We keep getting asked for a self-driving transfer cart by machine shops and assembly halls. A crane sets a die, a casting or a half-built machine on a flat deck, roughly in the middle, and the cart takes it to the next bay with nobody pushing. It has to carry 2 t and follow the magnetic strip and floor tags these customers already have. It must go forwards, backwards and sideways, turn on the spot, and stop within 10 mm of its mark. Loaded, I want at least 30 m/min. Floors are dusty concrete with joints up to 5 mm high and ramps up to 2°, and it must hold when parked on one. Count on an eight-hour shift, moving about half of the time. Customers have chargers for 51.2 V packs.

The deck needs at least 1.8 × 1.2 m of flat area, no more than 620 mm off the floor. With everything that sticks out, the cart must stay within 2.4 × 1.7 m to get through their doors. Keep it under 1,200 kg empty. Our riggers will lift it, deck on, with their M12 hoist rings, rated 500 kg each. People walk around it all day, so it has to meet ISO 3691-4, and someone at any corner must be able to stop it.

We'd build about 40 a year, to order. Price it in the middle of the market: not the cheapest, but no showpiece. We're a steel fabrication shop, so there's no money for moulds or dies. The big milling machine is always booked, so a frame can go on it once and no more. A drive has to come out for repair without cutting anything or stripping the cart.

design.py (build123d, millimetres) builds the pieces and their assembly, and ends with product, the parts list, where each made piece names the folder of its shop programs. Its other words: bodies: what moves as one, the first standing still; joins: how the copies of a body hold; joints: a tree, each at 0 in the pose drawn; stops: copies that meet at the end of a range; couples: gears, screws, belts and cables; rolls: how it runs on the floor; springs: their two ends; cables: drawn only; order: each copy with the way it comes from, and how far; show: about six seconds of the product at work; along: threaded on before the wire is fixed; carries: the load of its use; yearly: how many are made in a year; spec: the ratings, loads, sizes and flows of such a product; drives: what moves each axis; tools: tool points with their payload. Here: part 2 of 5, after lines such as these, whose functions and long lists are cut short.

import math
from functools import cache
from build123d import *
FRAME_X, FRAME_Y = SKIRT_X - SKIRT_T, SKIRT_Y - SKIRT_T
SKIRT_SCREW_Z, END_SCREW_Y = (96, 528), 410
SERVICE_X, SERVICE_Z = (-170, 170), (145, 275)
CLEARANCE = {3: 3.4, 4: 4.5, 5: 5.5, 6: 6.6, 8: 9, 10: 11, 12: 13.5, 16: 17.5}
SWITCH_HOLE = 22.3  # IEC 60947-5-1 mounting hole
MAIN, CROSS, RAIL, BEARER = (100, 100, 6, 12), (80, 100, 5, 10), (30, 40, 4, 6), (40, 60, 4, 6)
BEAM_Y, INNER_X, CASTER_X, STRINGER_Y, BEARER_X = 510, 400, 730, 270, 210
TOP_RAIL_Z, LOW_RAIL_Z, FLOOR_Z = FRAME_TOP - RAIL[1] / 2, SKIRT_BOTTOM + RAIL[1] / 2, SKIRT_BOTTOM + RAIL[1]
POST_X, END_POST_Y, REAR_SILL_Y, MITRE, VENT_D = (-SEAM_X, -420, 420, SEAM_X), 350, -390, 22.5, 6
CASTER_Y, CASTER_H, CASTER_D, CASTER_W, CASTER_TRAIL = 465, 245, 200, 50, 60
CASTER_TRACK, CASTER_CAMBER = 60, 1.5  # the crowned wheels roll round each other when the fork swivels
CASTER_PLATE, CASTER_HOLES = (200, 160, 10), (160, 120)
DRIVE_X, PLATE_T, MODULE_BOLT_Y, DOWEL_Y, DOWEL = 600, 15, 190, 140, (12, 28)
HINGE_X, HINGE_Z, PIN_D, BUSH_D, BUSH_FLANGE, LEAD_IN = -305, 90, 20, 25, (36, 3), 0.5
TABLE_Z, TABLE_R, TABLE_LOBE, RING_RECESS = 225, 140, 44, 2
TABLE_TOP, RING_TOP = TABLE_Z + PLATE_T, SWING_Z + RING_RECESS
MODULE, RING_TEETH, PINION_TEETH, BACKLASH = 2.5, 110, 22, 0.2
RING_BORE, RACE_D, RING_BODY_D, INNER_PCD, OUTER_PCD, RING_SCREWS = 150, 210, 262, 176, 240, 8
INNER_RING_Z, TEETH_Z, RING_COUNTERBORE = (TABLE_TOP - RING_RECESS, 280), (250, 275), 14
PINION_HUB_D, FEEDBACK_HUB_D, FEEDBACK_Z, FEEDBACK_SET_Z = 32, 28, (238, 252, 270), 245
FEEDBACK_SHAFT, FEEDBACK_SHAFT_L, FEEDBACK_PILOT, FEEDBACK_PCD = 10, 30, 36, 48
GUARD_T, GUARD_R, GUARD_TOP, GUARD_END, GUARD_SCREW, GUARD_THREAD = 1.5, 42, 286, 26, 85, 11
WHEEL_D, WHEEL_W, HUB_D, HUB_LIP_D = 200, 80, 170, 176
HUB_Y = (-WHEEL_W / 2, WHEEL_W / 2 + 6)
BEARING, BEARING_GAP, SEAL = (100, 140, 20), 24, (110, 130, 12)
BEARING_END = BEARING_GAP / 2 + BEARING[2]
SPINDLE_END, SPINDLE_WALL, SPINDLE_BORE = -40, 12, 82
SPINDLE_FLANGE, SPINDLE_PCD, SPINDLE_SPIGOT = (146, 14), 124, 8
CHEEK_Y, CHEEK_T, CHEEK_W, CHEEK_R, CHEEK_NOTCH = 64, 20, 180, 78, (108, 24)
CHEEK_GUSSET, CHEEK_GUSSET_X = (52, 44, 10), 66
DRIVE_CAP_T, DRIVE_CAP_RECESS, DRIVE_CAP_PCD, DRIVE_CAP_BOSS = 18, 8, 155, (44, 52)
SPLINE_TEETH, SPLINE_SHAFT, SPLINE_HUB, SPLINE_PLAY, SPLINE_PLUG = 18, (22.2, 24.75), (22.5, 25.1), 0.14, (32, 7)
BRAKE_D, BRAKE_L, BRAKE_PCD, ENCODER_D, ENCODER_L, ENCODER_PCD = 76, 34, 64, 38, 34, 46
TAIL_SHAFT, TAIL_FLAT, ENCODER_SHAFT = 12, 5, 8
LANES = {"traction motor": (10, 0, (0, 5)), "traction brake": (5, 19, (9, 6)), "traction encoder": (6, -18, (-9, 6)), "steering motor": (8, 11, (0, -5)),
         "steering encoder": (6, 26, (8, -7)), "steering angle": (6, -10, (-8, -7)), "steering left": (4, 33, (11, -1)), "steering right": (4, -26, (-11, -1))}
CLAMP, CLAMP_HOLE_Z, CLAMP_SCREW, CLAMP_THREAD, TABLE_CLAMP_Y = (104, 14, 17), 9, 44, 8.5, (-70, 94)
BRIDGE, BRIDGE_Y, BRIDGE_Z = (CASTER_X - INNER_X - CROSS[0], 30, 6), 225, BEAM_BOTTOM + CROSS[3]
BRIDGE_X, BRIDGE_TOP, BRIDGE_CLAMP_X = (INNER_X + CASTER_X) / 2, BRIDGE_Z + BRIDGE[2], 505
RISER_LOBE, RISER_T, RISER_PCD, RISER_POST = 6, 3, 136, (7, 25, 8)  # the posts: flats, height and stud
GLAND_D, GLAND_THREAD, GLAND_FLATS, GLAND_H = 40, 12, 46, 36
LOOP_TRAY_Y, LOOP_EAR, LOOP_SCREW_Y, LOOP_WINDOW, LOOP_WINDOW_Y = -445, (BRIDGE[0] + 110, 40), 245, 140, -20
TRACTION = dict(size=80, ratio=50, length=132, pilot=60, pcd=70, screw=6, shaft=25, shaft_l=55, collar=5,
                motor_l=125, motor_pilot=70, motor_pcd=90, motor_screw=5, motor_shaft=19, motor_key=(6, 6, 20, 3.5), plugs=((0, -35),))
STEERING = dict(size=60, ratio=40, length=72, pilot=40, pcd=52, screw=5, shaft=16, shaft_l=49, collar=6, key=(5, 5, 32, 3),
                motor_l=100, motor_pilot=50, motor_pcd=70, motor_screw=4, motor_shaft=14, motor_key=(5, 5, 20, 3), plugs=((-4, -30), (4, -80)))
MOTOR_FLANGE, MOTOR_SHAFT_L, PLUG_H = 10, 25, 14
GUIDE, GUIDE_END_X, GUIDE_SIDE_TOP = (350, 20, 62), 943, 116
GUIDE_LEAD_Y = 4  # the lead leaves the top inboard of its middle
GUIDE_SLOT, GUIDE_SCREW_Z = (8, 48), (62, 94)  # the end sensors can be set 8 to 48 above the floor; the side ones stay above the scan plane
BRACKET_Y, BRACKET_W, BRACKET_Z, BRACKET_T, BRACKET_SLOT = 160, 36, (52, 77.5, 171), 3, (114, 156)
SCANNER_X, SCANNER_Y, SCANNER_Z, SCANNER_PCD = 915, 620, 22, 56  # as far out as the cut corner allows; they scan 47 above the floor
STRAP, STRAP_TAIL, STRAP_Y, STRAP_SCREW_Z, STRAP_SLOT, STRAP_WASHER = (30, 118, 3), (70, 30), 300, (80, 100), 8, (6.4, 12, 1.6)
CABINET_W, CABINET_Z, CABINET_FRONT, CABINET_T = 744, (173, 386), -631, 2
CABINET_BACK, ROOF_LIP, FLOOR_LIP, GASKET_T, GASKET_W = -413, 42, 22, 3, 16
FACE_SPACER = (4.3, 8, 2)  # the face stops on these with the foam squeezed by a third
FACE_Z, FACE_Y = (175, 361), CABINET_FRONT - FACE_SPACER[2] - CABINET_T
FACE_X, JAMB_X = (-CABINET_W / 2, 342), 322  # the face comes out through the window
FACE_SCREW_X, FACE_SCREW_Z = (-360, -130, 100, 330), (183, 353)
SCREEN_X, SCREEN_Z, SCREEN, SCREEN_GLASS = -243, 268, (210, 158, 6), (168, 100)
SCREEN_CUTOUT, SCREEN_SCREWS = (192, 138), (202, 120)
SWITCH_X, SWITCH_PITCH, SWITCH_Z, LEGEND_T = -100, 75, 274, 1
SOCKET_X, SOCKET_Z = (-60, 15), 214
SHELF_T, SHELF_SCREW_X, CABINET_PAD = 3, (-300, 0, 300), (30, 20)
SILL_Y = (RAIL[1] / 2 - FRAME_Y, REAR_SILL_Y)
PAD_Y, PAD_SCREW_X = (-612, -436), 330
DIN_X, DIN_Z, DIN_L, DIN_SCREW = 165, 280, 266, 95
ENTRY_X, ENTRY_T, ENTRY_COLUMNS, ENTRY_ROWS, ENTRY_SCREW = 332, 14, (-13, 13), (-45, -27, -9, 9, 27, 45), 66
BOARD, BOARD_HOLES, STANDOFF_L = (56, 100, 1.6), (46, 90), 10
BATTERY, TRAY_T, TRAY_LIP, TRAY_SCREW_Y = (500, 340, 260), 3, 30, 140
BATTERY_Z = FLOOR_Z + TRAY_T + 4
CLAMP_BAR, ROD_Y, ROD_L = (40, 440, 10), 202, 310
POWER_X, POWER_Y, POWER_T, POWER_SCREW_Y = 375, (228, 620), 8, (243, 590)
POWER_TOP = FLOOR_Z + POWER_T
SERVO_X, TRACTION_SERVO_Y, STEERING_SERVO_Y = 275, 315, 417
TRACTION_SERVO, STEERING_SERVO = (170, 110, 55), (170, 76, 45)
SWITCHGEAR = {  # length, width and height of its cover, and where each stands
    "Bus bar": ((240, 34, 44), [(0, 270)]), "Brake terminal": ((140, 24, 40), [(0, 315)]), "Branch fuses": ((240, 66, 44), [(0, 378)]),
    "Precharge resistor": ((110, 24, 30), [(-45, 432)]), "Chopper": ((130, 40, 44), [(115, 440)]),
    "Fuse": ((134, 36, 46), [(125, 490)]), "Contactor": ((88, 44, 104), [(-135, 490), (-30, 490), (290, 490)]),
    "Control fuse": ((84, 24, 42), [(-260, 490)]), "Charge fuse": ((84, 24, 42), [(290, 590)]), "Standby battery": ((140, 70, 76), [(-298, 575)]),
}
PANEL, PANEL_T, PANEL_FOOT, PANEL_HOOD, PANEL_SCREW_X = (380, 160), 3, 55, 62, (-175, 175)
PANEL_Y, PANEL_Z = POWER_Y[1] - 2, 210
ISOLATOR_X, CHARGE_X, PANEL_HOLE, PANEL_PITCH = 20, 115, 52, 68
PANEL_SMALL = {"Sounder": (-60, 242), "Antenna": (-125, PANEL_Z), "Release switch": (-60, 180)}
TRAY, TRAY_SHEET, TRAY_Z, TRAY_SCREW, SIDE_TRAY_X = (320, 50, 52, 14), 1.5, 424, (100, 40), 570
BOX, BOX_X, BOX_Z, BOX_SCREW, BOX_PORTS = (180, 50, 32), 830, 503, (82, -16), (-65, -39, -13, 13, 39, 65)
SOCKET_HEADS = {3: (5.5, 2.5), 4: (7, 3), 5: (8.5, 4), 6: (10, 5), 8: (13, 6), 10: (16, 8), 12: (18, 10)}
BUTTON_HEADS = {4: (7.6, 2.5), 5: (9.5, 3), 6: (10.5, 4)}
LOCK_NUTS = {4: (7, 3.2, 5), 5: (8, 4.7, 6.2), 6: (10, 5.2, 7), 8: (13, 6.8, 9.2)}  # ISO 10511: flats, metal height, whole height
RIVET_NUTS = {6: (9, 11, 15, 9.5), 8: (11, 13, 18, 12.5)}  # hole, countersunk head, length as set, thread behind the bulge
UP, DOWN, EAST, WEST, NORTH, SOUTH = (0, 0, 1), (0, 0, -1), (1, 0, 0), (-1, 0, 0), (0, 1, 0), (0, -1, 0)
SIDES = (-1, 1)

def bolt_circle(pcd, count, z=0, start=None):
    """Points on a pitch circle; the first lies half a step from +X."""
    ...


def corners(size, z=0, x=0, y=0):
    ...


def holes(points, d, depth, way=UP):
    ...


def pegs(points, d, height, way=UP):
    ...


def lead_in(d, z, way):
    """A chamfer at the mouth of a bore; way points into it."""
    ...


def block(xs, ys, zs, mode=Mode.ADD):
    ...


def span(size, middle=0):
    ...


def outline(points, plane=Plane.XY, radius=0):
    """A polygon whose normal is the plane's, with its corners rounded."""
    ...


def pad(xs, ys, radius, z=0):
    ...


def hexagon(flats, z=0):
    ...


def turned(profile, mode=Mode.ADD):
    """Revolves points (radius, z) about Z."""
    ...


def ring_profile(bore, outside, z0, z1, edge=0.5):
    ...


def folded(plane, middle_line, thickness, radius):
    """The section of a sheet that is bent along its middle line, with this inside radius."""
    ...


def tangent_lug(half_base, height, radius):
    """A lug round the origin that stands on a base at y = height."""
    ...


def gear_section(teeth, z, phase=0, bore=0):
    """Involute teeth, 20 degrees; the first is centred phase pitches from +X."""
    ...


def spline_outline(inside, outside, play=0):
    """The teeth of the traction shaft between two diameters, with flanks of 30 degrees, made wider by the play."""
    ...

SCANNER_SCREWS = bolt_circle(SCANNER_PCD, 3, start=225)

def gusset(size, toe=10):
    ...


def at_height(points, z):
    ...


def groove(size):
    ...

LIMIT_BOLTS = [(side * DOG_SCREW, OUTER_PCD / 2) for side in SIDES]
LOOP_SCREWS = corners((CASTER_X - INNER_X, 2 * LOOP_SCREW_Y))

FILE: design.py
def make_riser_post():
    flats, height, stud = RISER_POST
    with BuildPart() as post:
        extrude(hexagon(flats), height)
        pegs([(0, 0, 0)], 4, stud, DOWN)
        holes([(0, 0, height)], 4, stud + 2, DOWN)
    return post.part


def make_riser_gland():
    with BuildPart() as gland:
        turned([(0, -GLAND_THREAD), (GLAND_D / 2, -GLAND_THREAD), (GLAND_D / 2, GLAND_H - 3), (GLAND_D / 2 - 3, GLAND_H), (0, GLAND_H)])
        extrude(hexagon(GLAND_FLATS), 7)
        extrude(hexagon(GLAND_FLATS, 12), GLAND_H - 18)
        holes([(0, 0, -GLAND_THREAD)], GLAND_D - 7, GLAND_THREAD + GLAND_H / 2)
        for d, _, (x, y) in LANES.values():
            holes([(x, y, 0)], d + 0.1, GLAND_H)
    return gland.part


def make_loop_tray():
    """Floors the bay between two cross beams for the service loop; it is turned over for the rear."""
    with BuildPart() as tray:
        extrude(pad(span(BRIDGE[0] - 4), (LOOP_TRAY_Y, LOOP_SCREW_Y), 10), GUARD_T)
        for side in SIDES:
            extrude(pad(span(LOOP_EAR[0]), span(LOOP_EAR[1], side * LOOP_SCREW_Y), 10), GUARD_T)
        holes([(DRIVE_X - BRIDGE_X, LOOP_WINDOW_Y, 0)], LOOP_WINDOW, GUARD_T)
        holes(LOOP_SCREWS, CLEARANCE[5], GUARD_T)
    return tray.part


def make_cheek():
    """Its origin is the wheel's axis; the notch lets the motor cables through."""
    top = TABLE_Z - WHEEL_D / 2
    with BuildPart() as cheek:
        extrude(tangent_lug(CHEEK_W / 2, top, CHEEK_R), CHEEK_T, dir=UP)
        extrude(pad(span(CHEEK_NOTCH[0]), (top - CHEEK_NOTCH[1], top + 20), 4), CHEEK_T, mode=Mode.SUBTRACT)
        holes([(0, 0, 0)], BEARING[0], CHEEK_T)
        lead_in(BEARING[0], CHEEK_T, DOWN)
        holes(bolt_circle(SPINDLE_PCD, 6, start=0), CLEARANCE[10], CHEEK_T)
    return cheek.part


def make_cheek_gusset():
    return gusset(CHEEK_GUSSET)


def ball_track(d, mode):
    with BuildSketch(Plane.XZ) as track:
        with Locations((RACE_D / 2, (TEETH_Z[0] + INNER_RING_Z[1]) / 2)):
            Circle(d / 2)
    revolve(track.sketch, Axis.Z, mode=mode)


def make_inner_ring():
    with BuildPart() as ring:
        turned(ring_profile(RING_BORE, RACE_D - 0.1, *INNER_RING_Z, 1))
        ball_track(14.2, Mode.SUBTRACT)
        holes(bolt_circle(INNER_PCD, RING_SCREWS, INNER_RING_Z[0]), CLEARANCE[10], INNER_RING_Z[1] - INNER_RING_Z[0])
        holes(bolt_circle(INNER_PCD, RING_SCREWS, INNER_RING_Z[1]), 17.5, RING_COUNTERBORE, DOWN)
    return ring.part


def make_geared_ring():
    with BuildPart() as ring:
        turned(ring_profile(RACE_D + 1, RING_BODY_D - 0.1, TEETH_Z[0], RING_TOP))
        ball_track(14, Mode.ADD)
        holes(bolt_circle(OUTER_PCD, RING_SCREWS, RING_TOP), 10, 24, DOWN)
        holes(at_height(LIMIT_BOLTS, TEETH_Z[0]), 6, 16)
        extrude(gear_section(RING_TEETH, TEETH_Z[0], 0.5, RING_BODY_D - 4), TEETH_Z[1] - TEETH_Z[0], dir=UP)
    return ring.part


def keyway_to(unit):
    """From the axis to the top of the hub's DIN 6885 keyway."""
    return unit["shaft"] / 2 + unit["key"][1] - unit["key"][3] + 0.3


def keyed_bore(unit, zs):
    holes([(0, 0, zs[0])], unit["shaft"], zs[1] - zs[0])
    block((0, keyway_to(unit)), span(unit["key"][0]), zs, Mode.SUBTRACT)


# Both pinions have their origin on the turntable's underside.
PINION_Z = (STEERING["collar"], TEETH_Z[0] - TABLE_Z - 2, TEETH_Z[1] - TABLE_Z)
FEEDBACK_PINION_Z = tuple(z - TABLE_Z for z in FEEDBACK_Z)


def make_steering_pinion():
    with BuildPart() as pinion:
        extrude(gear_section(PINION_TEETH, PINION_Z[1]), PINION_Z[2] - PINION_Z[1], dir=UP)
        pegs([(0, 0, PINION_Z[0])], PINION_HUB_D, PINION_Z[1] - PINION_Z[0])
        keyed_bore(STEERING, PINION_Z[::2])
    return pinion.part


def make_feedback_pinion():
    low, middle, top = FEEDBACK_PINION_Z
    with BuildPart() as pinion:
        extrude(gear_section(PINION_TEETH, middle), top - middle, dir=UP)
        pegs([(0, 0, low)], FEEDBACK_HUB_D, middle - low)
        holes([(0, 0, low)], FEEDBACK_SHAFT, top - low)
        holes([(0, 0, FEEDBACK_SET_Z - TABLE_Z)], 4, FEEDBACK_HUB_D / 2, WEST)
    return pinion.part


# The wheel's pieces have Z along its axis, toward the motor.
SEAT_R, SPIGOT_R = BEARING[0] / 2 - 0.005, BEARING[0] / 2 - 0.02
REDUCER_FACE, FLANGE_FACE = SPINDLE_END + SPINDLE_WALL, CHEEK_Y - SPINDLE_FLANGE[1]
SPINDLE_OUTSIDE = [(SEAT_R - 1, SPINDLE_END), (SEAT_R, SPINDLE_END + 2), (SEAT_R, BEARING_END), (SEAL[0] / 2 - 0.5, BEARING_END), (SEAL[0] / 2, BEARING_END + 1.5),
                   (SEAL[0] / 2, FLANGE_FACE), (SPINDLE_FLANGE[0] / 2, FLANGE_FACE), (SPINDLE_FLANGE[0] / 2, CHEEK_Y), (SPIGOT_R, CHEEK_Y),
                   (SPIGOT_R, CHEEK_Y + SPINDLE_SPIGOT - 1), (SPIGOT_R - 1, CHEEK_Y + SPINDLE_SPIGOT)]
SPINDLE_INSIDE = [(SPINDLE_BORE / 2 + 1, CHEEK_Y + SPINDLE_SPIGOT), (SPINDLE_BORE / 2, CHEEK_Y + SPINDLE_SPIGOT - 1), (SPINDLE_BORE / 2, REDUCER_FACE),
                  (TRACTION["pilot"] / 2, REDUCER_FACE), (TRACTION["pilot"] / 2, SPINDLE_END)]
SPINDLE_GROOVE = (96.5, -BEARING_END - 3.15, -BEARING_END)  # DIN 471, 100 x 3
HUB_R, HUB_BORE_R = HUB_D / 2 + 0.04, BEARING[1] / 2 - 0.01  # 0.08 tight in the tyre's band, 0.02 on the bearings
HUB_OUTSIDE = [(HUB_R - 1, HUB_Y[0]), (HUB_R, HUB_Y[0] + 2), (HUB_R, WHEEL_W / 2), (HUB_LIP_D / 2, WHEEL_W / 2), (HUB_LIP_D / 2, HUB_Y[1] - 1), (HUB_LIP_D / 2 - 1, HUB_Y[1])]
HUB_INSIDE = [(SEAL[1] / 2 + 0.5, HUB_Y[1]), (SEAL[1] / 2, HUB_Y[1] - 1), (SEAL[1] / 2, BEARING_END), (HUB_BORE_R, BEARING_END), (HUB_BORE_R, HUB_Y[0] + 1), (HUB_BORE_R + 1, HUB_Y[0])]
HUB_THREAD, HUB_KNURL = 15, span(WHEEL_W / 2)
CAP_WEB, CAP_FACE, CAP_END = (HUB_Y[0] - depth for depth in (DRIVE_CAP_RECESS, DRIVE_CAP_T, DRIVE_CAP_BOSS[1]))
CAP_SPIGOT_R, SPLINE_END = BEARING[1] / 2 - 0.05, CAP_END + SPLINE_PLUG[1] + 1
DRIVE_CAP_OUTSIDE = [(DRIVE_CAP_BOSS[0] / 2 - 1, CAP_END), (DRIVE_CAP_BOSS[0] / 2, CAP_END + 1), (DRIVE_CAP_BOSS[0] / 2, CAP_FACE), (HUB_LIP_D / 2 - 1, CAP_FACE), (HUB_LIP_D / 2, CAP_FACE + 1),
                     (HUB_LIP_D / 2, HUB_Y[0]), (CAP_SPIGOT_R, HUB_Y[0]), (CAP_SPIGOT_R, -BEARING_END - 1), (CAP_SPIGOT_R - 1, -BEARING_END)]
DRIVE_CAP_INSIDE = [(SEAL[1] / 2, -BEARING_END), (SEAL[1] / 2, CAP_WEB), (SPLINE_HUB[0] / 2 + 2, CAP_WEB), (SPLINE_HUB[0] / 2, CAP_WEB - 2), (SPLINE_HUB[0] / 2, SPLINE_END),
                    (SPLINE_PLUG[0] / 2, SPLINE_END), (SPLINE_PLUG[0] / 2, CAP_END + 0.5), (SPLINE_PLUG[0] / 2 + 0.5, CAP_END)]
CAP_SPLINE = spline_outline(SPLINE_HUB[0] - 0.3, SPLINE_HUB[1], SPLINE_PLAY)
INNER_SPACER, OUTER_SPACER = (BEARING[0] + 0.2, SEAL[0]), (SEAL[1], BEARING[1] - 0.2)
SPACER_RIB = (OUTER_SPACER[0] - 1, 6)  # keeps the inner spacer centred until the spindle comes through
INNER_SPACER_HALF = [(INNER_SPACER[0] / 2, BEARING_GAP / 2 - 1), (INNER_SPACER[0] / 2 + 1, BEARING_GAP / 2), (INNER_SPACER[1] / 2, BEARING_GAP / 2),
                     (INNER_SPACER[1] / 2, SPACER_RIB[1] / 2), (SPACER_RIB[0] / 2, SPACER_RIB[1] / 2)]


def make_spindle():
    with BuildPart() as spindle:
        turned(SPINDLE_OUTSIDE + SPINDLE_INSIDE)
        groove(SPINDLE_GROOVE)
        holes(bolt_circle(SPINDLE_PCD, 6, FLANGE_FACE, 0), 10, SPINDLE_FLANGE[1])
        holes(bolt_circle(TRACTION["pcd"], 4, SPINDLE_END), CLEARANCE[6], SPINDLE_WALL)
    return spindle.part


def make_hub():
    with BuildPart() as hub:
        turned(HUB_OUTSIDE + HUB_INSIDE)
        holes(bolt_circle(DRIVE_CAP_PCD, 6, HUB_Y[0]), 8, HUB_THREAD)
    return hub.part


def make_drive_cap():
    """Takes the reducer's torque to the hub, and shuts in the bearings and the tyre's band.

    The greased spline floats by 0.06, so the shaft takes neither wheel load nor run-out; its flanks bear 35 MPa at 200 N m."""
    with BuildPart() as cap:
        turned(DRIVE_CAP_OUTSIDE + DRIVE_CAP_INSIDE)
        extrude(outline(CAP_SPLINE, Plane.XY.offset(SPLINE_END)), CAP_WEB - SPLINE_END, mode=Mode.SUBTRACT)
        holes(bolt_circle(DRIVE_CAP_PCD, 6, CAP_FACE), CLEARANCE[8], DRIVE_CAP_T)
    return cap.part


def plain_ring(bore, outside, z0, z1, edge=0.5):
    with BuildPart() as ring:
        turned(ring_profile(bore, outside, z0, z1, edge))
    return ring.part


def make_inner_spacer():
    with BuildPart() as spacer:
        turned(INNER_SPACER_HALF + [(r, -z) for r, z in INNER_SPACER_HALF[::-1]])
    return spacer.part


def make_spline_plug():
    r, height = SPLINE_PLUG[0] / 2, SPLINE_PLUG[1]
    with BuildPart() as plug:
        turned([(0, 0), (r, 0), (r, height - 1), (r - 0.5, height), (r - 2, height), (r - 2, 2), (0, 2)])
    return plug.part


def make_outer_spacer():
    return plain_ring(*OUTER_SPACER, *span(BEARING_GAP))


def make_tyre():
    with BuildPart() as tyre:
        turned(ring_profile(HUB_D, WHEEL_D, *span(WHEEL_W), 1))
        turned([(WHEEL_D / 2 - 4, WHEEL_W / 2), (WHEEL_D / 2, WHEEL_W / 2), (WHEEL_D / 2, WHEEL_W / 2 - 4)], Mode.SUBTRACT)
        turned([(WHEEL_D / 2 - 4, -WHEEL_W / 2), (WHEEL_D / 2, -WHEEL_W / 2), (WHEEL_D / 2, 4 - WHEEL_W / 2)], Mode.SUBTRACT)
    return tyre.part


def make_bearing_inner():
    return plain_ring(BEARING[0], BEARING[0] + 12, 0, BEARING[2], 1)


def make_bearing_outer():
    """With the balls and shields, which stand back from its faces."""
    with BuildPart() as ring:
        turned(ring_profile(BEARING[1] - 12, BEARING[1], 0, BEARING[2], 1))
        turned(ring_profile(BEARING[0] + 12.1, BEARING[1] - 10, 1, BEARING[2] - 1))
    return ring.part


def make_seal():
    a, b, width = SEAL[0] / 2, SEAL[1] / 2, SEAL[2]
    with BuildPart() as seal:
        turned([(b, 0), (b, width), (a + 1, width), (a, width - 7), (a, width - 8), (a + 3, width - 8), (a + 3, width - 2), (b - 2, width - 2), (b - 2, 0)])
    return seal.part


def circlip(groove_d, outside, thickness):
    with BuildPart() as clip:
        pegs([(0, 0, 0)], outside, thickness)
        holes([(0, 0, 0)], groove_d, thickness)
        block((0, outside), span(outside / 10), (0, thickness), Mode.SUBTRACT)
    return clip.part


# Reducers and motors have their face at z = 0 and their shaft toward +Z.
def key_section(unit, x):
    width, _, length, _ = unit["key"]
    with BuildSketch(Plane.YZ.offset(x)) as sketch:
        with Locations((0, unit["shaft_l"] - 1 - length / 2)):
            SlotOverall(length, width - 0.03, rotation=90)
    return sketch.sketch


def motor_end(unit):
    return dict(shaft=unit["motor_shaft"], shaft_l=MOTOR_SHAFT_L, key=unit["motor_key"])


def key(unit):
    with BuildPart() as part:
        extrude(key_section(unit, unit["shaft"] / 2 - unit["key"][3]), unit["key"][1])
    return part.part


def reducer_case(unit):
    size, back = unit["size"], -unit["length"]
    with BuildPart() as case:
        pegs([(0, 0, 0)], size, -back, DOWN)
        extrude(pad(span(size), span(size), 5, back), 18)
        pegs([(0, 0, 0)], unit["pilot"] - 0.04, 3)
        chamfer(case.edges().group_by(Axis.Z)[-1], LEAD_IN)
        holes([(0, 0, 3)], unit["shaft"] + 5.1, 19, DOWN)
        holes([(0, 0, back + 20)], size - 14, -back - 36)
        holes([(0, 0, back)], unit["motor_shaft"] + 14.1, 20)
        holes([(0, 0, back)], unit["motor_pilot"], 4)
        holes(bolt_circle(unit["pcd"], 4), unit["screw"], 12, DOWN)
        holes(bolt_circle(unit["motor_pcd"], 4, back), unit["motor_screw"], 12)
    return case.part


def reducer_output(unit):
    """The shaft with the planet carrier."""
    with BuildPart() as output:
        pegs([(0, 0, unit["collar"])], unit["shaft"] + 5, unit["collar"] + 17, DOWN)
        pegs([(0, 0, -16.1)], unit["size"] - 16, unit["length"] - 52, DOWN)
        if unit is TRACTION:
            extrude(outline(spline_outline(*SPLINE_SHAFT)), unit["shaft_l"])
        else:
            pegs([(0, 0, 0)], unit["shaft"] - 0.02, unit["shaft_l"])
            add(key(unit), mode=Mode.SUBTRACT)
        holes([(0, 0, unit["shaft_l"])], 5, 15, DOWN)
    return output.part


def reducer_input(unit):
    """The sun wheel's shaft, with the keyed hub for the motor's shaft."""
    back = -unit["length"]
    with BuildPart() as sun:
        pegs([(0, 0, back + 5)], unit["motor_shaft"] + 14, 23)
        pegs([(0, 0, back + 20.1)], unit["motor_shaft"] + 20, 7.9)
        pegs([(0, 0, back + 28)], 12, 7.5)
        keyed_bore(motor_end(unit), (back, back + MOTOR_SHAFT_L + 1))
    return sun.part


def motor_case(unit):
    size, length = unit["size"], unit["motor_l"]
    cut = size - math.sqrt(2) * (unit["motor_pcd"] / 2 - 5.5)
    with BuildPart() as case:
        with BuildSketch() as body:
            Rectangle(size, size)
            chamfer(body.vertices(), cut)
        extrude(amount=-length)
        extrude(pad(span(size), span(size), 5, -MOTOR_FLANGE), MOTOR_FLANGE)
        pegs([(0, 0, 0)], unit["motor_pilot"] - 0.04, 3)
        holes([(0, 0, 3)], unit["motor_shaft"] + 0.1, 20, DOWN)
        holes([(0, 0, -16)], size / 2 + 1, length - 40, DOWN)
        holes([(0, 0, -16)], TAIL_SHAFT + 0.1, length - 16 if unit is TRACTION else length - 22, DOWN)
        holes(bolt_circle(unit["motor_pcd"], 4), CLEARANCE[unit["motor_screw"]], MOTOR_FLANGE, DOWN)
        for x, z in unit["plugs"]:
            block(span(16, x), (size / 2 - 2, size / 2 + PLUG_H), span(20, z))
        if unit is TRACTION:
            holes(bolt_circle(BRAKE_PCD, 3, -length, 30), 4, 10)
    return case.part


def motor_rotor(unit):
    tail = BRAKE_L - 2 if unit is TRACTION else -8
    with BuildPart() as rotor:
        pegs([(0, 0, MOTOR_SHAFT_L)], unit["motor_shaft"] - 0.02, MOTOR_SHAFT_L + 17, DOWN)
        add(key(motor_end(unit)), mode=Mode.SUBTRACT)
        pegs([(0, 0, -16.2)], unit["size"] / 2, unit["motor_l"] - 40.4, DOWN)
        pegs([(0, 0, -17)], TAIL_SHAFT, unit["motor_l"] - 17 + tail, DOWN)
        if unit is TRACTION:
            block((TAIL_FLAT, TAIL_SHAFT), span(TAIL_SHAFT), (-unit["motor_l"], -unit["motor_l"] - tail), Mode.SUBTRACT)
            pegs([(0, 0, -unit["motor_l"] - tail)], ENCODER_SHAFT, ENCODER_L - 8, DOWN)
    return rotor.part


def make_brake():
    with BuildPart() as brake:
        turned(ring_profile(TAIL_SHAFT + 2, BRAKE_D, -BRAKE_L, 0, 1))
        holes([(0, 0, -4)], 54, 6.4, DOWN)
        holes(bolt_circle(BRAKE_PCD, 3, 0, 30), CLEARANCE[4], BRAKE_L, DOWN)
        holes(bolt_circle(ENCODER_PCD, 2, -BRAKE_L, 0), 3, 8)
        block(span(12), (BRAKE_D / 2 - 2, BRAKE_D / 2 + 8), span(12, -BRAKE_L / 2))
    return brake.part


def make_brake_disc():
    """Floats on the flat of the motor's shaft."""
    faces = (-10.2, -4.2)
    with BuildPart() as disc:
        turned(ring_profile(TAIL_SHAFT + 0.04, 52, *faces))
        block((TAIL_FLAT + 0.02, TAIL_SHAFT), span(TAIL_SHAFT), faces)
    return disc.part


def make_traction_encoder():
    with BuildPart() as encoder:
        pegs([(0, 0, 0)], ENCODER_D, ENCODER_L, DOWN)
        pegs([(0, 0, 0)], ENCODER_PCD + 8, 2, DOWN)
        holes([(0, 0, 0)], ENCODER_SHAFT + 0.1, ENCODER_L - 8, DOWN)
        holes(bolt_circle(ENCODER_PCD, 2), CLEARANCE[3], 2, DOWN)
        pegs([(ENCODER_D / 2 - 2, 0, -ENCODER_L + 10)], 10, 10, EAST)
    return encoder.part


def make_feedback_encoder():
    with BuildPart() as encoder:
        pegs([(0, 0, 0)], 58, 62, DOWN)
        pegs([(0, 0, 0)], FEEDBACK_PILOT - 0.04, 10)
        holes([(0, 0, 10)], FEEDBACK_SHAFT + 0.1, 40, DOWN)
        holes(bolt_circle(FEEDBACK_PCD, 3, start=0), 4, 10, DOWN)
        pegs([(0, -26, -48)], 14, 18, SOUTH)
    return encoder.part


def make_feedback_shaft():
    with BuildPart() as shaft:
        pegs([(0, 0, -29)], FEEDBACK_SHAFT - 0.02, FEEDBACK_SHAFT_L + 29)
        block((-FEEDBACK_SHAFT, 1 - FEEDBACK_SHAFT / 2), span(FEEDBACK_SHAFT), (FEEDBACK_PINION_Z[0], FEEDBACK_SHAFT_L), Mode.SUBTRACT)
    return shaft.part


def make_limit_switch():
    with BuildPart() as switch:
        turned([(0, 0), (6, 0), (6, -40), (4, -42), (4, -48), (0, -48)])
    return switch.part


def make_cable_clamp():
    length, width, height = CLAMP
    with BuildPart() as clamp:
        extrude(pad(span(length), span(width), 3), height)
        for d, x, _ in LANES.values():
            holes([(x, -width / 2, CLAMP_HOLE_Z)], d + 0.1, width, NORTH)
        holes([(side * CLAMP_SCREW, 0, 0) for side in SIDES], CLEARANCE[5], height)
    return clamp.part


def grommet(hole, thickness):
    a, b = hole / 2, thickness
    with BuildPart() as ring:
        turned([(a - 3, -3), (a + 3, -3), (a + 3, 0), (a, 0), (a, b), (a + 3, b), (a + 3, b + 3), (a - 3, b + 3)])
    return ring.part


# ---------------------------------------------------------------- caster, as sold

CASTER_OUT = (CASTER_TRACK + CASTER_W) / 2
CASTER_LEG, CASTER_CROWN, CASTER_BEARING = (CASTER_OUT + 3, CASTER_OUT + 11), (CASTER_H - 34, CASTER_H - 22), (20, 47, 14)


def make_caster_plate():
    under = CASTER_H - CASTER_PLATE[2]
    with BuildPart() as plate:
        extrude(pad(span(CASTER_PLATE[0]), span(CASTER_PLATE[1]), 15, under), CASTER_PLATE[2])
        turned([(0, under), (58, under), (58, CASTER_CROWN[1]), (20, CASTER_CROWN[1]), (20, CASTER_CROWN[0] - 0.1), (27, CASTER_CROWN[0] - 0.1), (27, CASTER_CROWN[0] - 4), (0, CASTER_CROWN[0] - 4)])
        holes(corners(CASTER_HOLES, under), CLEARANCE[12], CASTER_PLATE[2])
    return plate.part


def make_caster_fork():
    """With its axle bolt and nut."""
    low, top = CASTER_CROWN
    axle = (CASTER_TRAIL, CASTER_D / 2)
    with BuildPart() as fork:
        pegs([(0, 0, low)], 120, top - low)
        block((-35, 65), span(2 * CASTER_LEG[1]), CASTER_CROWN)
        holes([(0, 0, low)], 40.1, top - low)
        for side in SIDES:
            with BuildSketch(Plane.XZ.offset(side * sum(CASTER_LEG) / 2)):
                Polygon((-35, low), (axle[0] - 19, axle[1] - 15), (axle[0] + 24, axle[1]), (65, low), align=None)
                with Locations(axle):
                    Circle(24)
            extrude(amount=(CASTER_LEG[1] - CASTER_LEG[0]) / 2, both=True)
            with BuildSketch(Plane.XZ.offset(side * CASTER_LEG[1])):
                with Locations(axle):
                    RegularPolygon(15, 6, rotation=30)
            extrude(amount=side * 10)
            pegs([(axle[0], side * CASTER_LEG[0], axle[1])], 27, 2.9, (0, -side, 0))
        pegs([(axle[0], CASTER_W - CASTER_OUT + 0.1, axle[1])], 27, CASTER_TRACK - CASTER_W - 0.2, NORTH)
        pegs([(axle[0], -CASTER_LEG[0], axle[1])], CASTER_BEARING[0] - 0.04, 2 * CASTER_LEG[0], NORTH)
    return fork.part


def make_caster_core():
    rim, end, seat = CASTER_D / 2 - 14, CASTER_W / 2, CASTER_BEARING[1] / 2
    half = [(seat - 4, end - CASTER_BEARING[2]), (seat, end - CASTER_BEARING[2]), (seat, end), (seat + 9, end), (seat + 12, 8), (rim - 10, 8), (rim - 7, end), (rim, end)]
    with BuildPart() as core:
        turned(half + [(r, -z) for r, z in half[::-1]])
    return core.part


def make_caster_tread():
    rim, tip, end = CASTER_D / 2 - 14, CASTER_D / 2, CASTER_W / 2
    with BuildPart() as tread:
        with BuildSketch(Plane.XZ) as section:
            with BuildLine():
                Polyline((tip - CASTER_CAMBER, end), (rim, end), (rim, -end), (tip - CASTER_CAMBER, -end))
                ThreePointArc((tip - CASTER_CAMBER, -end), (tip, 0), (tip - CASTER_CAMBER, end))
            make_face()
            fillet(section.vertices().group_by(Axis.X)[-1], 5)
        revolve(axis=Axis.Z)
    return tread.part


def make_caster_bearing():
    return plain_ring(*CASTER_BEARING[:2], *span(CASTER_BEARING[2]), 1)


# ---------------------------------------------------------------- sensors


def make_sensor_bracket():
    """Stands in the end skirt's notch, steps in under the rail, and hangs down before the sensor."""
    outer, inner, (low, step, top) = FRAME_X + BRACKET_T / 2, GUIDE_END_X + (GUIDE[1] + BRACKET_T) / 2, BRACKET_Z
    with BuildPart() as bracket:
        extrude(folded(Plane.XZ, [(inner, low), (inner, step), (outer, step), (outer, top)], BRACKET_T, BRACKET_T), BRACKET_W / 2, both=True)
        with BuildSketch(Plane.YZ.offset(FRAME_X)):
            SlotCenterPoint((0, sum(BRACKET_SLOT) / 2), (0, BRACKET_SLOT[0]), CLEARANCE[6])
        extrude(amount=BRACKET_T, mode=Mode.SUBTRACT)
        holes([(FRAME_X, 0, SKIRT_SCREW_Z[0]), (inner - BRACKET_T / 2, 0, GUIDE_SCREW_Z[0])], CLEARANCE[6], BRACKET_T, EAST)
    return bracket.part


def make_guide_sensor():
    """The slots in its ends set its height."""
    length, width, height = GUIDE
    with BuildPart() as sensor:
        block(span(length), span(width), (-height, 0))
        chamfer(sensor.edges().filter_by(Axis.X), 2)
        with BuildSketch(Plane.XZ):
            for side in SIDES:
                SlotCenterPoint((side * BRACKET_Y, -sum(GUIDE_SLOT) / 2), (side * BRACKET_Y, -GUIDE_SLOT[0]), CLEARANCE[6])
        extrude(amount=width / 2, both=True, mode=Mode.SUBTRACT)
        pegs([(0, GUIDE_LEAD_Y, 0)], 7, 3)
    return sensor.part


def make_scanner():
    """Hangs upside down from z = 0, with its conical window under the skirt."""
    low = SCANNER_Z - FLOOR_Z
    with BuildPart() as scanner:
        turned([(0, 0), (38, 0), (40, -2), (40, low + 46), (36, low + 44), (44, low + 6), (46, low + 6), (46, low + 1), (45, low), (0, low)])
        holes(SCANNER_SCREWS, 5, 13, DOWN)
        pegs([(0, 0, 0)], 14, 18)
    return scanner.part


def floor_reader(size):
    length, width, height = size
    screws = [(side * (length / 2 - 8), 0, -height) for side in SIDES]
    with BuildPart() as reader:
        extrude(pad(span(length), span(width), 3, -height), height)
        holes(screws, CLEARANCE[4], height)
        holes(screws, 8, height - 9)
    return reader.part


def lead_bush(d, length):
    """A rubber sleeve that lines a hole for a 4 mm lead."""
    with BuildPart() as bush:
        turned([(2.1, 2), (d / 2 + 2, 2), (d / 2 + 2, 0), (d / 2 + 0.2, 0), (d / 2 + 0.2, 1 - length), (d / 2 - 0.5, -length), (2.1, -length)])
    return bush.part


def make_static_strap():
    """Sold straight and longer than its drop, so its tail presses on the floor; the slots let it down as it wears. Its seat is left bare of paint."""
    (width, top, thickness), (tail, radius) = STRAP, STRAP_TAIL
    middle = thickness / 2
    with BuildPart() as strap:
        extrude(folded(Plane.XZ, [(middle, top), (middle, middle), (tail, middle)], thickness, radius), width / 2, both=True)
        with BuildSketch(Plane.YZ):
            for z in STRAP_SCREW_Z:
                SlotCenterPoint((0, z + STRAP_SLOT / 2), (0, z), CLEARANCE[6])
        extrude(amount=thickness, mode=Mode.SUBTRACT)
    return strap.part


# ---------------------------------------------------------------- control cabinet

INSIDE_X, INSIDE_BACK = CABINET_W / 2 - CABINET_T, CABINET_BACK - CABINET_T
SWITCHES = [(SWITCH_X + k * SWITCH_PITCH, SWITCH_Z) for k in range(6)]

SOCKETS = [(x, SOCKET_Z) for x in SOCKET_X]
FACE_SCREWS = [(x, z) for x in FACE_SCREW_X for z in FACE_SCREW_Z]
PAD_SCREWS = [(side * PAD_SCREW_X, y) for y in PAD_Y for side in SIDES]
SHELF_SCREWS = [(x, y) for y in SILL_Y for x in SHELF_SCREW_X]
DIN_SCREWS = [(i * DIN_X + j * DIN_SCREW, DIN_Z) for i in SIDES for j in SIDES]
ENTRY_SCREWS = [(i * ENTRY_X, DIN_Z + j * ENTRY_SCREW) for i in SIDES for j in SIDES]
STANDOFFS = [(x, z) for x, z, _ in corners(BOARD_HOLES, y=DIN_Z)]
CLINCH = {4: (5.4, 7.9, 2), 5: (6.4, 8.7, 2), 6: (8.7, 11, 4)}  # shank, body and height of self-clinching nuts
STANDOFF_D = 4.2


def on_wall(points, y):
    return [(x, y, z) for x, z in points]


def make_cabinet_shell():
    x, y = (CABINET_W - CABINET_T) / 2, CABINET_BACK - CABINET_T / 2
    with BuildPart() as shell:
        section = folded(Plane.XY.offset(CABINET_Z[0]), [(-x, CABINET_FRONT), (-x, y), (x, y), (x, CABINET_FRONT)], CABINET_T, CABINET_T)
        extrude(section, CABINET_Z[1] - CABINET_Z[0], dir=UP)
        for points, d in ((DIN_SCREWS + ENTRY_SCREWS, CLINCH[5][0]), (STANDOFFS, STANDOFF_D)):
            holes(on_wall(points, INSIDE_BACK), d, CABINET_T, NORTH)
        for side in SIDES:
            block(span(48, side * ENTRY_X), (INSIDE_BACK, CABINET_BACK), span(104, DIN_Z), Mode.SUBTRACT)
    return shell.part


def cabinet_lid(z, lip, screw_z):
    """Roof or floor: it lies between the shell's ends, with a lip for the face."""
    y, middle = CABINET_FRONT + CABINET_T / 2, z + math.copysign(CABINET_T / 2, lip)
    with BuildPart() as lid:
        extrude(folded(Plane.YZ, [(INSIDE_BACK, middle), (y, middle), (y, z + lip)], CABINET_T, CABINET_T), INSIDE_X, both=True)
        chamfer(lid.edges().filter_by(Axis.Z).group_by(Axis.Y)[-1], 2 * CABINET_T)
        holes([(x, CABINET_FRONT, screw_z) for x in FACE_SCREW_X], CLINCH[4][0], CABINET_T, NORTH)
        if lip > 0:
            holes(at_height(PAD_SCREWS, z), CLINCH[6][0], CABINET_T)
    return lid.part


def make_cabinet_roof():
    return cabinet_lid(CABINET_Z[1], -ROOF_LIP, FACE_SCREW_Z[1])


def make_cabinet_floor():
    return cabinet_lid(CABINET_Z[0], FLOOR_LIP, FACE_SCREW_Z[0])


def make_cabinet_jamb():
    """Closes the cabinet's front beside the face; flat, with Y as the height above the floor."""
    with BuildPart() as jamb:
        block((JAMB_X, INSIDE_X), (CABINET_Z[0] + FLOOR_LIP, CABINET_Z[1] - ROOF_LIP), (0, CABINET_T))
    return jamb.part


def make_control_face():
    """Flat, with Y as the height above the floor."""
    with BuildPart() as face:
        extrude(pad(FACE_X, FACE_Z, 2), CABINET_T)
        extrude(pad(span(SCREEN_CUTOUT[0], SCREEN_X), span(SCREEN_CUTOUT[1], SCREEN_Z), 1), CABINET_T, mode=Mode.SUBTRACT)
        holes(corners(SCREEN_SCREWS, 0, SCREEN_X, SCREEN_Z), CLEARANCE[3], CABINET_T)
        holes(at_height(SWITCHES + SOCKETS, 0), SWITCH_HOLE, CABINET_T)
        holes(at_height(FACE_SCREWS, 0), CLEARANCE[4], CABINET_T)
    return face.part


def make_face_gasket():
    with BuildPart() as gasket:
        extrude(pad(FACE_X, (FACE_Z[0], FACE_Z[1] + 3), 2), GASKET_T)
        extrude(pad((FACE_X[0] + 7, FACE_X[1] - GASKET_W), (FACE_Z[0] + GASKET_W, FACE_Z[1] - GASKET_W), 4), GASKET_T, mode=Mode.SUBTRACT)
        holes(at_height(FACE_SCREWS, 0), FACE_SPACER[1], GASKET_T)
    return gasket.part


def make_shelf():
    with BuildPart() as shelf:
        extrude(pad(span(CABINET_W + 36), (1 - FRAME_Y, REAR_SILL_Y + RAIL[1] / 2), 4), SHELF_T)
        holes(at_height(SHELF_SCREWS + PAD_SCREWS, 0), CLEARANCE[6], SHELF_T)
    return shelf.part


def make_cabinet_pad():
    with BuildPart() as strip:
        Box(CABINET_W, *CABINET_PAD)
        holes([(side * PAD_SCREW_X, 0, -CABINET_PAD[1] / 2) for side in SIDES], CLEARANCE[6], CABINET_PAD[1])
    return strip.part


def make_output_board():
    with BuildPart() as board:
        extrude(pad(span(BOARD[0]), span(BOARD[1]), 0), BOARD[2])
        holes(corners(BOARD_HOLES), 3.2, BOARD[2])
    return board.part


# Panel devices have Z out of the panel, and an M22 x 1 barrel behind it.
def make_screen():
    width, height, proud = SCREEN
    with BuildPart() as screen:
        extrude(pad(span(width), span(height), 5), proud)
        chamfer(screen.edges().group_by(Axis.Z)[-1], 1)
        block(span(SCREEN_CUTOUT[0] - 2), span(SCREEN_CUTOUT[1] - 2), (-34, 0))
        block(span(SCREEN_GLASS[0] + 8), span(SCREEN_GLASS[1] + 8), (proud - 3, proud), Mode.SUBTRACT)
        holes(corners(SCREEN_SCREWS), 3, 5)
    return screen.part


def make_screen_mask():
    with BuildPart() as mask:
        block(span(SCREEN_GLASS[0] + 8), span(SCREEN_GLASS[1] + 8), (SCREEN[2] - 3, SCREEN[2] - 1))
        block(span(SCREEN_GLASS[0]), span(SCREEN_GLASS[1]), (0, SCREEN[2]), Mode.SUBTRACT)
    return mask.part


def make_screen_glass():
    with BuildPart() as glass:
        block(span(SCREEN_GLASS[0]), span(SCREEN_GLASS[1]), (SCREEN[2] - 3, SCREEN[2] - 1.5))
    return glass.part


BARREL = [(0, -16), (11, -16), (11, 0)]
COLLAR = BARREL + [(14.5, 0), (14.5, 8), (13, 10)]
HEADS = {
    "button": COLLAR + [(13, 17), (11, 19), (0, 20)],
    "stop": COLLAR + [(10, 10), (10, 19), (20, 21), (20, 27), (16, 31), (0, 33)],
    "lamp": BARREL + [(25, 0), (25, 19), (27, 20), (27, 48), (24, 52), (17, 52), (15, 48), (8, 48), (6, 51), (0, 52)],
    "socket": BARREL + [(14, 0), (14, 3), (12, 3), (12, 11), (11, 12), (0, 12)],
    "sounder": BARREL + [(20, 0), (20, 14), (18, 16), (5, 16), (5, 10), (0, 10)],
    "antenna": BARREL + [(24, 0), (24, 12), (18, 20), (0, 22)],
    "knob": COLLAR + [(11, 10), (11, 14), (0, 14)],
}


def operator(head, grip=None):
    """A 22 mm device; grip is the width, height and length of its lever or key."""
    with BuildPart() as device:
        turned(HEADS[head])
        if grip:
            extrude(pad(span(grip[0]), span(grip[1]), 1, 14), grip[2])
    return device.part


def make_ring_nut():
    return plain_ring(22, 29, -7, 0)


def make_contact_block():
    """With the ring nut that draws its operator to the panel."""
    with BuildPart() as contacts:
        pegs([(0, 0, 0)], 29, 8, DOWN)
        extrude(pad(span(30), span(40), 2, -48), 40)
        holes([(0, 0, 0)], 22, 15, DOWN)
    return contacts.part


def make_legend_plate():
    with BuildPart() as legend:
        pegs([(0, 0, 0)], 29, LEGEND_T)
        extrude(pad(span(27), (6, 34), 2), LEGEND_T)
        holes([(0, 0, 0)], SWITCH_HOLE, LEGEND_T)
    return legend.part


DIN_GEAR = {  # width, height, depth, and the x of each copy
    "Terminal block": (60, 104, 50, (-258, 258)), "Converter": (50, 125, 105, (-201,)), "Circuit breakers": (42, 100, 105, (-153,)),
    "Controller": (90, 100, 75, (-86,)), "Radio": (28, 90, 75, (55,)), "Safety controller": (45, 100, 110, (93,)),
    "Speed monitor": (22.5, 100, 110, (128, 152)), "Edge evaluator": (22.5, 100, 110, (176,)),
    "Safety relay": (17.5, 100, 110, (198, 217)), "End stop": (8, 50, 35, (-293, -36, 36, 293)),
}
DIN_H = 7.5


def make_din_rail():
    """EN 60715, 35 x 7.5."""
    half = [(13.5, 0), (13.5, DIN_H - 1), (17.5, DIN_H - 1), (17.5, DIN_H), (12.5, DIN_H), (12.5, 1)]
    with BuildPart() as rail:
        extrude(outline(half + [(-y, z) for y, z in half[::-1]], Plane.YZ), DIN_L / 2, both=True)
        holes([(side * DIN_SCREW, 0, 0) for side in SIDES], CLEARANCE[5], 1)
    return rail.part


def din_device(name):
    """A case with two sprung hooks for the rail, and rows of terminals on its front."""
    width, height, depth, _ = DIN_GEAR[name]
    with BuildPart() as device:
        block(span(width), span(height), (DIN_H, DIN_H + depth))
        for side in SIDES:
            hook = [(17.5, DIN_H), (17.5, DIN_H - 1), (17, DIN_H - 1), (17.8, DIN_H - 4), (19.5, DIN_H - 4), (19.5, DIN_H)]
            extrude(outline([(side * y, z) for y, z in hook], Plane.YZ), width / 2, both=True)
            with Locations((0, side * (height / 2 - 5), DIN_H + depth)):
                with GridLocations(7, 0, int(width // 7), 1):
                    Box(4, 5, 8, mode=Mode.SUBTRACT)
    return device.part


def make_cable_entry():
    with BuildPart() as entry:
        extrude(pad(span(62), span(2 * ENTRY_SCREW + 16), 6), ENTRY_T)
        holes([(x, y, 0) for x in ENTRY_COLUMNS for y in ENTRY_ROWS], 9, ENTRY_T)
        holes([(0, side * ENTRY_SCREW, 0) for side in SIDES], CLEARANCE[5], ENTRY_T)
    return entry.part


# ---------------------------------------------------------------- battery and power plate

BATTERY_SCREWS = [(x, y) for x, y, _ in corners((2 * BEARER_X, 2 * TRAY_SCREW_Y))]
RODS = [(x, y) for x, y, _ in corners((2 * BEARER_X, 2 * ROD_Y))]
POWER_SCREWS = [(side * BEARER_X, y) for side in SIDES for y in POWER_SCREW_Y]
PANEL_SCREWS = [(x, PANEL_Y - PANEL_FOOT + 15) for x in PANEL_SCREW_X]
POLE_X, POLE_Y, POLE_D, POLE_H, BOOT_WALL = 100, 110, 30, 18, 3
FOOT_T, FOOT_L, WELL, COIL_PLUG = 5, 14, 12, (0, -30, 72)
TERMINALS = {  # x, y and cable diameter of each terminal under a cover
    "Bus bar": {"traction 1": (92, 0, 6), "steering 1": (70, 0, 5), "chopper": (45, 0, 5), "charge": (20, 0, 7),
                "battery": (-15, 0, 9), "control": (-45, 0, 5), "steering 2": (-70, 0, 5), "traction 2": (-92, 0, 6)},
    "Branch fuses": {"traction 1": (92, -18, 6), "steering 1": (92, 18, 5), "chopper": (50, 0, 5), "feed": (-12, 0, 9), "steering 2": (-92, 18, 5), "traction 2": (-92, -18, 6)},
    "Brake terminal": {"output 1": (45, 0, 5), "brake 1": (27, 0, 5), "supply": (9, 0, 5), "release": (-9, 0, 5), "brake 2": (-27, 0, 5), "output 2": (-45, 0, 5)},
    "Contactor": {"in": (-18, 8, 9), "in tap": (-18, -10, 5), "out": (18, 8, 9), "out tap": (18, -10, 5)},
    "Precharge resistor": {"in": (-30, 0, 4), "out": (30, 0, 4)}, "Chopper": {"plus": (-10, 8, 5), "minus": (-35, -8, 5)},
    "Fuse": {"in": (35, 0, 9), "out": (-35, 0, 9)}, "Control fuse": {"in": (18, 0, 5), "out": (-18, 0, 5)}, "Charge fuse": {"in": (18, 0, 7), "out": (-18, 0, 7)},
    "Standby battery": {"lead": (40, -20, 5)},
}
GEAR_FEET = {  # the screw holes of what stands on the power plate
    "Traction drive": corners((TRACTION_SERVO[0] - FOOT_L, TRACTION_SERVO[1] - 30)), "Steering drive": corners((STEERING_SERVO[0] - FOOT_L, STEERING_SERVO[1] - 30)),
    **{name: [(side * (size[0] - FOOT_L) / 2, 0, 0) for side in SIDES] for name, (size, _) in SWITCHGEAR.items()},
}
GEAR_PLACES = {
    "Traction drive": [Location((side * SERVO_X, TRACTION_SERVO_Y, POWER_TOP), (0, 0, 90 - 90 * side)) for side in (1, -1)],
    "Steering drive": [Location((side * SERVO_X, STEERING_SERVO_Y, POWER_TOP), (0, 0, 90 - 90 * side)) for side in (1, -1)],
    **{name: [Pos(x, y, POWER_TOP) for x, y in places] for name, (_, places) in SWITCHGEAR.items()},
}
GEAR_SCREWS = [tuple((place * Pos(foot)).position)[:2] for name, feet in GEAR_FEET.items() for place in GEAR_PLACES[name] for foot in feet]
TRACTION_PORTS = dict(motor=(55, -32), encoder=(55, 28), plus=(-55, 20), minus=(-55, -20), bus=(-15, -30), link=(10, 10),
                      brake=(-55, 0), logic=(-15, 30), onward=(25, 10))
STEERING_PORTS = dict(motor=(55, -26), encoder=(55, -12), angle=(55, 1), left=(55, 14), right=(55, 26), plus=(-55, 16), minus=(-55, -16), link=(10, 0), logic=(25, 0))
PORT_H = 12


def make_battery_tray():
    """A pan with four lips, 2 mm clear of the battery."""
    x, y, z = BATTERY[0] / 2 + 2 + TRAY_T / 2, BATTERY[1] / 2 + 2 + TRAY_T / 2, TRAY_T / 2
    with BuildPart() as tray:
        for plane, out, along in ((Plane.XZ, x, y), (Plane.YZ, y, x)):
            extrude(folded(plane, [(-out, TRAY_LIP), (-out, z), (out, z), (out, TRAY_LIP)], TRAY_T, TRAY_T), along - 1.5 * TRAY_T, both=True)
        holes(at_height(BATTERY_SCREWS, 0), CLEARANCE[6], TRAY_T)
    return tray.part


def make_battery():
    length, width, height = BATTERY
    with BuildPart() as battery:
        extrude(pad(span(length - 3), span(width - 3), 6), height - 25)
        extrude(pad(span(length), span(width), 8, height - 25), 25)
        for side in SIDES:
            block(span(40, side * BEARER_X), span(2 * TRAY_SCREW_Y - 30), (FLOOR_Z + TRAY_T - BATTERY_Z, 0))
            block(span(30, side * 150), span(110), (height - 20, height), Mode.SUBTRACT)
            pegs([(side * 150, -55, height - 6)], 10, 110, NORTH)
            pegs([(side * POLE_X, POLE_Y, height)], POLE_D, POLE_H)
        pegs([(0, -POLE_Y, height)], 18, 12)
    return battery.part


def make_pole_boot():
    """Covers a pole and its lug, and closes round the cable."""
    r, top = POLE_D / 2, POLE_H + WELL
    with BuildPart() as boot:
        turned([(r - 0.4, 0), (r + BOOT_WALL, 0), (r + BOOT_WALL, POLE_H + BOOT_WALL), (7, top), (4.6, top), (4.6, top - BOOT_WALL), (r - 0.4, POLE_H)])
    return boot.part


def make_clamp_bar():
    with BuildPart() as bar:
        extrude(pad(span(CLAMP_BAR[0]), span(CLAMP_BAR[1]), 8), CLAMP_BAR[2])
        holes([(0, side * ROD_Y, 0) for side in SIDES], CLEARANCE[8], CLAMP_BAR[2])
    return bar.part


def make_power_plate():
    near, far = POWER_Y
    half = [(POWER_X - 25, near), (POWER_X, near + 25), (POWER_X, far)]
    with BuildPart() as plate:
        extrude(outline(half + [(-x, y) for x, y in half[::-1]], radius=6), POWER_T)
        holes(at_height(POWER_SCREWS, 0), CLEARANCE[6], POWER_T)
        holes(at_height(GEAR_SCREWS + PANEL_SCREWS, 0), 5, POWER_T)
    return plate.part


def make_service_panel():
    """Its top and sides reach forward to the skirt, and close the window's way in."""
    y, front, m = PANEL_Y - PANEL_T / 2, PANEL_Y + PANEL_HOOD, PANEL_T / 2
    x, low, top, relief = PANEL[0] / 2 + 2 * PANEL_T, POWER_TOP + m, POWER_TOP + PANEL[1] - m, 3 * PANEL_T
    with BuildPart() as panel:
        extrude(folded(Plane.YZ, [(PANEL_Y - PANEL_FOOT, low), (y, low), (y, top), (front, top)], PANEL_T, PANEL_T), PANEL[0] / 2, both=True)
        sides = folded(Plane.XY.offset(SERVICE_Z[0]), [(-x, front), (-x, y), (x, y), (x, front)], PANEL_T, PANEL_T)
        extrude(sides, top - relief - SERVICE_Z[0], dir=UP)
        holes(at_height(PANEL_SCREWS, POWER_TOP), CLEARANCE[5], PANEL_T)
        holes([(x, PANEL_Y, PANEL_Z) for x in (ISOLATOR_X, CHARGE_X)], PANEL_HOLE, PANEL_T, SOUTH)
        holes([(x, PANEL_Y, PANEL_Z + side * PANEL_PITCH / 2) for x in (ISOLATOR_X, CHARGE_X) for side in SIDES], CLEARANCE[5], PANEL_T, SOUTH)
        holes(on_wall(PANEL_SMALL.values(), PANEL_Y), SWITCH_HOLE, PANEL_T, SOUTH)
    return panel.part


def footed(name, length, width):
    extrude(pad(span(length), span(width), 3), FOOT_T)
    holes(GEAR_FEET[name], CLEARANCE[5], FOOT_T)


def servo_drive(name, size, ports):
    length, width, height = size
    with BuildPart() as drive:
        footed(name, length, width)
        block(span(length - 2 * FOOT_L), span(width), (FOOT_T, height))
        for side in SIDES:
            with Locations((0, side * width / 2, height / 2)):
                with GridLocations(12, 0, 11, 1):
                    Box(6, 8, height - 20, mode=Mode.SUBTRACT)
        pegs(at_height(ports.values(), height), 11, PORT_H)
    return drive.part


def switchgear(name):
    (length, width, height), _ = SWITCHGEAR[name]
    body, seam = length - 2 * FOOT_L, height - WELL - 6
    with BuildPart() as gear:
        footed(name, length, width)
        extrude(pad(span(body - 2), span(width - 2), 2, FOOT_T), seam - FOOT_T)
        extrude(pad(span(body), span(width), 3, seam), height - seam)
        chamfer(gear.edges().group_by(Axis.Z)[-1], 1)
        for x, y, d in TERMINALS[name].values():
            holes([(x, y, height)], d + 0.5, WELL, DOWN)
        if name == "Contactor":
            pegs([COIL_PLUG], 10, 12, NORTH)
    return gear.part


PANEL_BODY_L, PANEL_FRONT, CHARGE_CAP_L = 52, FOOT_T + 18, 10
PANEL_TERMINALS = {"in": (-13, 0, 9), "out": (13, 0, 9), "tap": (0, 15, 7), "pilot": (0, -15, 4)}


def panel_unit(handle):
    """The isolator, with a handle, or the charge socket; the terminals lie in wells of the rear cover."""
    with BuildPart() as unit:
        extrude(pad(span(64), span(PANEL_PITCH + 16), 8), FOOT_T)
        pegs([(0, 0, 0)], PANEL_HOLE - 2, PANEL_BODY_L, DOWN)
        for x, y, d in PANEL_TERMINALS.values():
            holes([(x, y, -PANEL_BODY_L)], d + 0.5, WELL)
        pegs([(0, 0, 0)], PANEL_HOLE - 2, PANEL_FRONT)
        holes([(0, side * PANEL_PITCH / 2, 0) for side in SIDES], CLEARANCE[5], FOOT_T)
        if handle:
            extrude(pad(span(48), span(12), 4, PANEL_FRONT), 20)
        else:
            holes([(side * 11, 0, PANEL_FRONT) for side in SIDES], 11, 18, DOWN)
            holes([(x, 15, PANEL_FRONT) for x in (-9, 0, 9)], 4, 12, DOWN)
    return unit.part


def make_charge_cap():
    r = PANEL_HOLE / 2 - 1.6  # 2.4 % under the socket's nose
    with BuildPart() as cap:
        turned([(0, 0), (r, 0), (r, -CHARGE_CAP_L), (r + 2.5, -CHARGE_CAP_L), (r + 2.5, 0), (r + 4, 0), (r + 4, 3), (0, 3)])
    return cap.part


def make_cable_tray():
    """Along X; it hangs on a beam's face at y = 0."""
    length, width, back, lip = TRAY
    m = TRAY_SHEET / 2
    with BuildPart() as tray:
        extrude(folded(Plane.YZ, [(m, back), (m, m), (width - m, m), (width - m, lip)], TRAY_SHEET, TRAY_SHEET), length / 2, both=True)
        holes([(side * TRAY_SCREW[0], 0, TRAY_SCREW[1]) for side in SIDES], CLEARANCE[5], TRAY_SHEET, NORTH)
    return tray.part


def make_corner_box():
    with BuildPart() as box:
        extrude(pad(span(BOX[0]), span(BOX[1]), 5), BOX[2])
        holes([(side * BOX_SCREW[0], BOX_SCREW[1], 0) for side in SIDES], CLEARANCE[5], BOX[2])
        pegs([(x, -BOX[1] / 2, BOX[2] / 2) for x in BOX_PORTS], 15, PLUG_H, SOUTH)
    return box.part


# ---------------------------------------------------------------- fasteners


@cache
def screw(standard, d, length):
    tip = min(0.12 * d, 0.6)
    shank = [(0, -length), (d / 2 - tip, -length), (d / 2, tip - length)]
    with BuildPart() as part:
        if standard == "ISO4762":
            head, flats = SOCKET_HEADS[d]
            turned(shank + [(d / 2, 0), (head / 2, 0), (head / 2, 0.9 * d), (head / 2 - 0.1 * d, d), (0, d)])
            extrude(hexagon(flats, d), -0.55 * d, mode=Mode.SUBTRACT)
        elif standard == "ISO7380":
            (head, flats), high = BUTTON_HEADS[d], 0.55 * d
            with BuildSketch(Plane.XZ):
                with BuildLine():
                    Polyline((0.2 * head, high), (0, high), *shank, (d / 2, 0), (head / 2, 0), (head / 2, 0.15 * high))
                    RadiusArc((head / 2, 0.15 * high), (0.2 * head, high), -0.6 * head)
                make_face()
            revolve(axis=Axis.Z)
            extrude(hexagon(flats, high), -0.33 * d, mode=Mode.SUBTRACT)
        elif standard == "ISO10642":
            turned(shank + [(d / 2, -0.62 * d), (1.12 * d, 0), (0, 0)])
            extrude(hexagon(2 * d / 3), -0.44 * d, mode=Mode.SUBTRACT)
        elif standard == "ISO4026":
            turned(shank + [(d / 2, 0), (0, 0)])
            extrude(hexagon(d / 2), -0.7 * d, mode=Mode.SUBTRACT)
        else:
            turned(shank + [(d / 2, 0), (0, 0)])
            if standard == "ISO4017":
                extrude(hexagon(1.5 * d), 0.625 * d)
    return part.part


def nut(d, flats, height):
    with BuildPart() as part:
        extrude(hexagon(flats), height)
        holes([(0, 0, 0)], d, height)
    return part.part


def lock_nut(d):
    flats, metal, height = LOCK_NUTS[d]
    with BuildPart() as part:
        extrude(hexagon(flats), metal)
        pegs([(0, 0, metal)], flats - 0.6, height - metal)
        holes([(0, 0, 0)], d, height)
    return part.part


def rivet_nut(d):
    """As set: flush with the tube's face, and bulged behind its wall."""
    hole, head, length, thread = RIVET_NUTS[d]
    r, wall, bore = hole / 2, RAIL[2], CLEARANCE[d] / 2
    with BuildPart() as part:
        turned([(bore, 0), (head / 2, 0), (r, r - head / 2), (r, -wall), (r + 1, -wall), (r + 1, thread - length), (r, thread - length), (r, -length),
                (d / 2, -length), (d / 2, thread - length), (bore, thread - length)])
    return part.part


def washer(bore, outside, thickness):
    with BuildPart() as part:
        pegs([(0, 0, 0)], outside, thickness)
        holes([(0, 0, 0)], bore, thickness)
    return part.part


def clinch_nut(d):
    shank, body, height = CLINCH[d]
    with BuildPart() as part:
        turned([(d / 2, -0.9), (shank / 2, -0.9), (shank / 2, 0), (body / 2, 0), (body / 2, height), (d / 2, height)])
    return part.part


# ---------------------------------------------------------------- where each copy stands

HALVES = [Location(), Rot(0, 0, 180)]  # the front end with the control side, and the rear end with the service side
MODULES = [half * Pos(DRIVE_X, 0, 0) for half in HALVES]
CASTERS = [Pos(i * CASTER_X, j * CASTER_Y, 0) for i in (1, -1) for j in SIDES]
CASTER_POSTS = [Pos(i * CASTER_X, j * BEAM_Y, 0) for i in (1, -1) for j in SIDES]
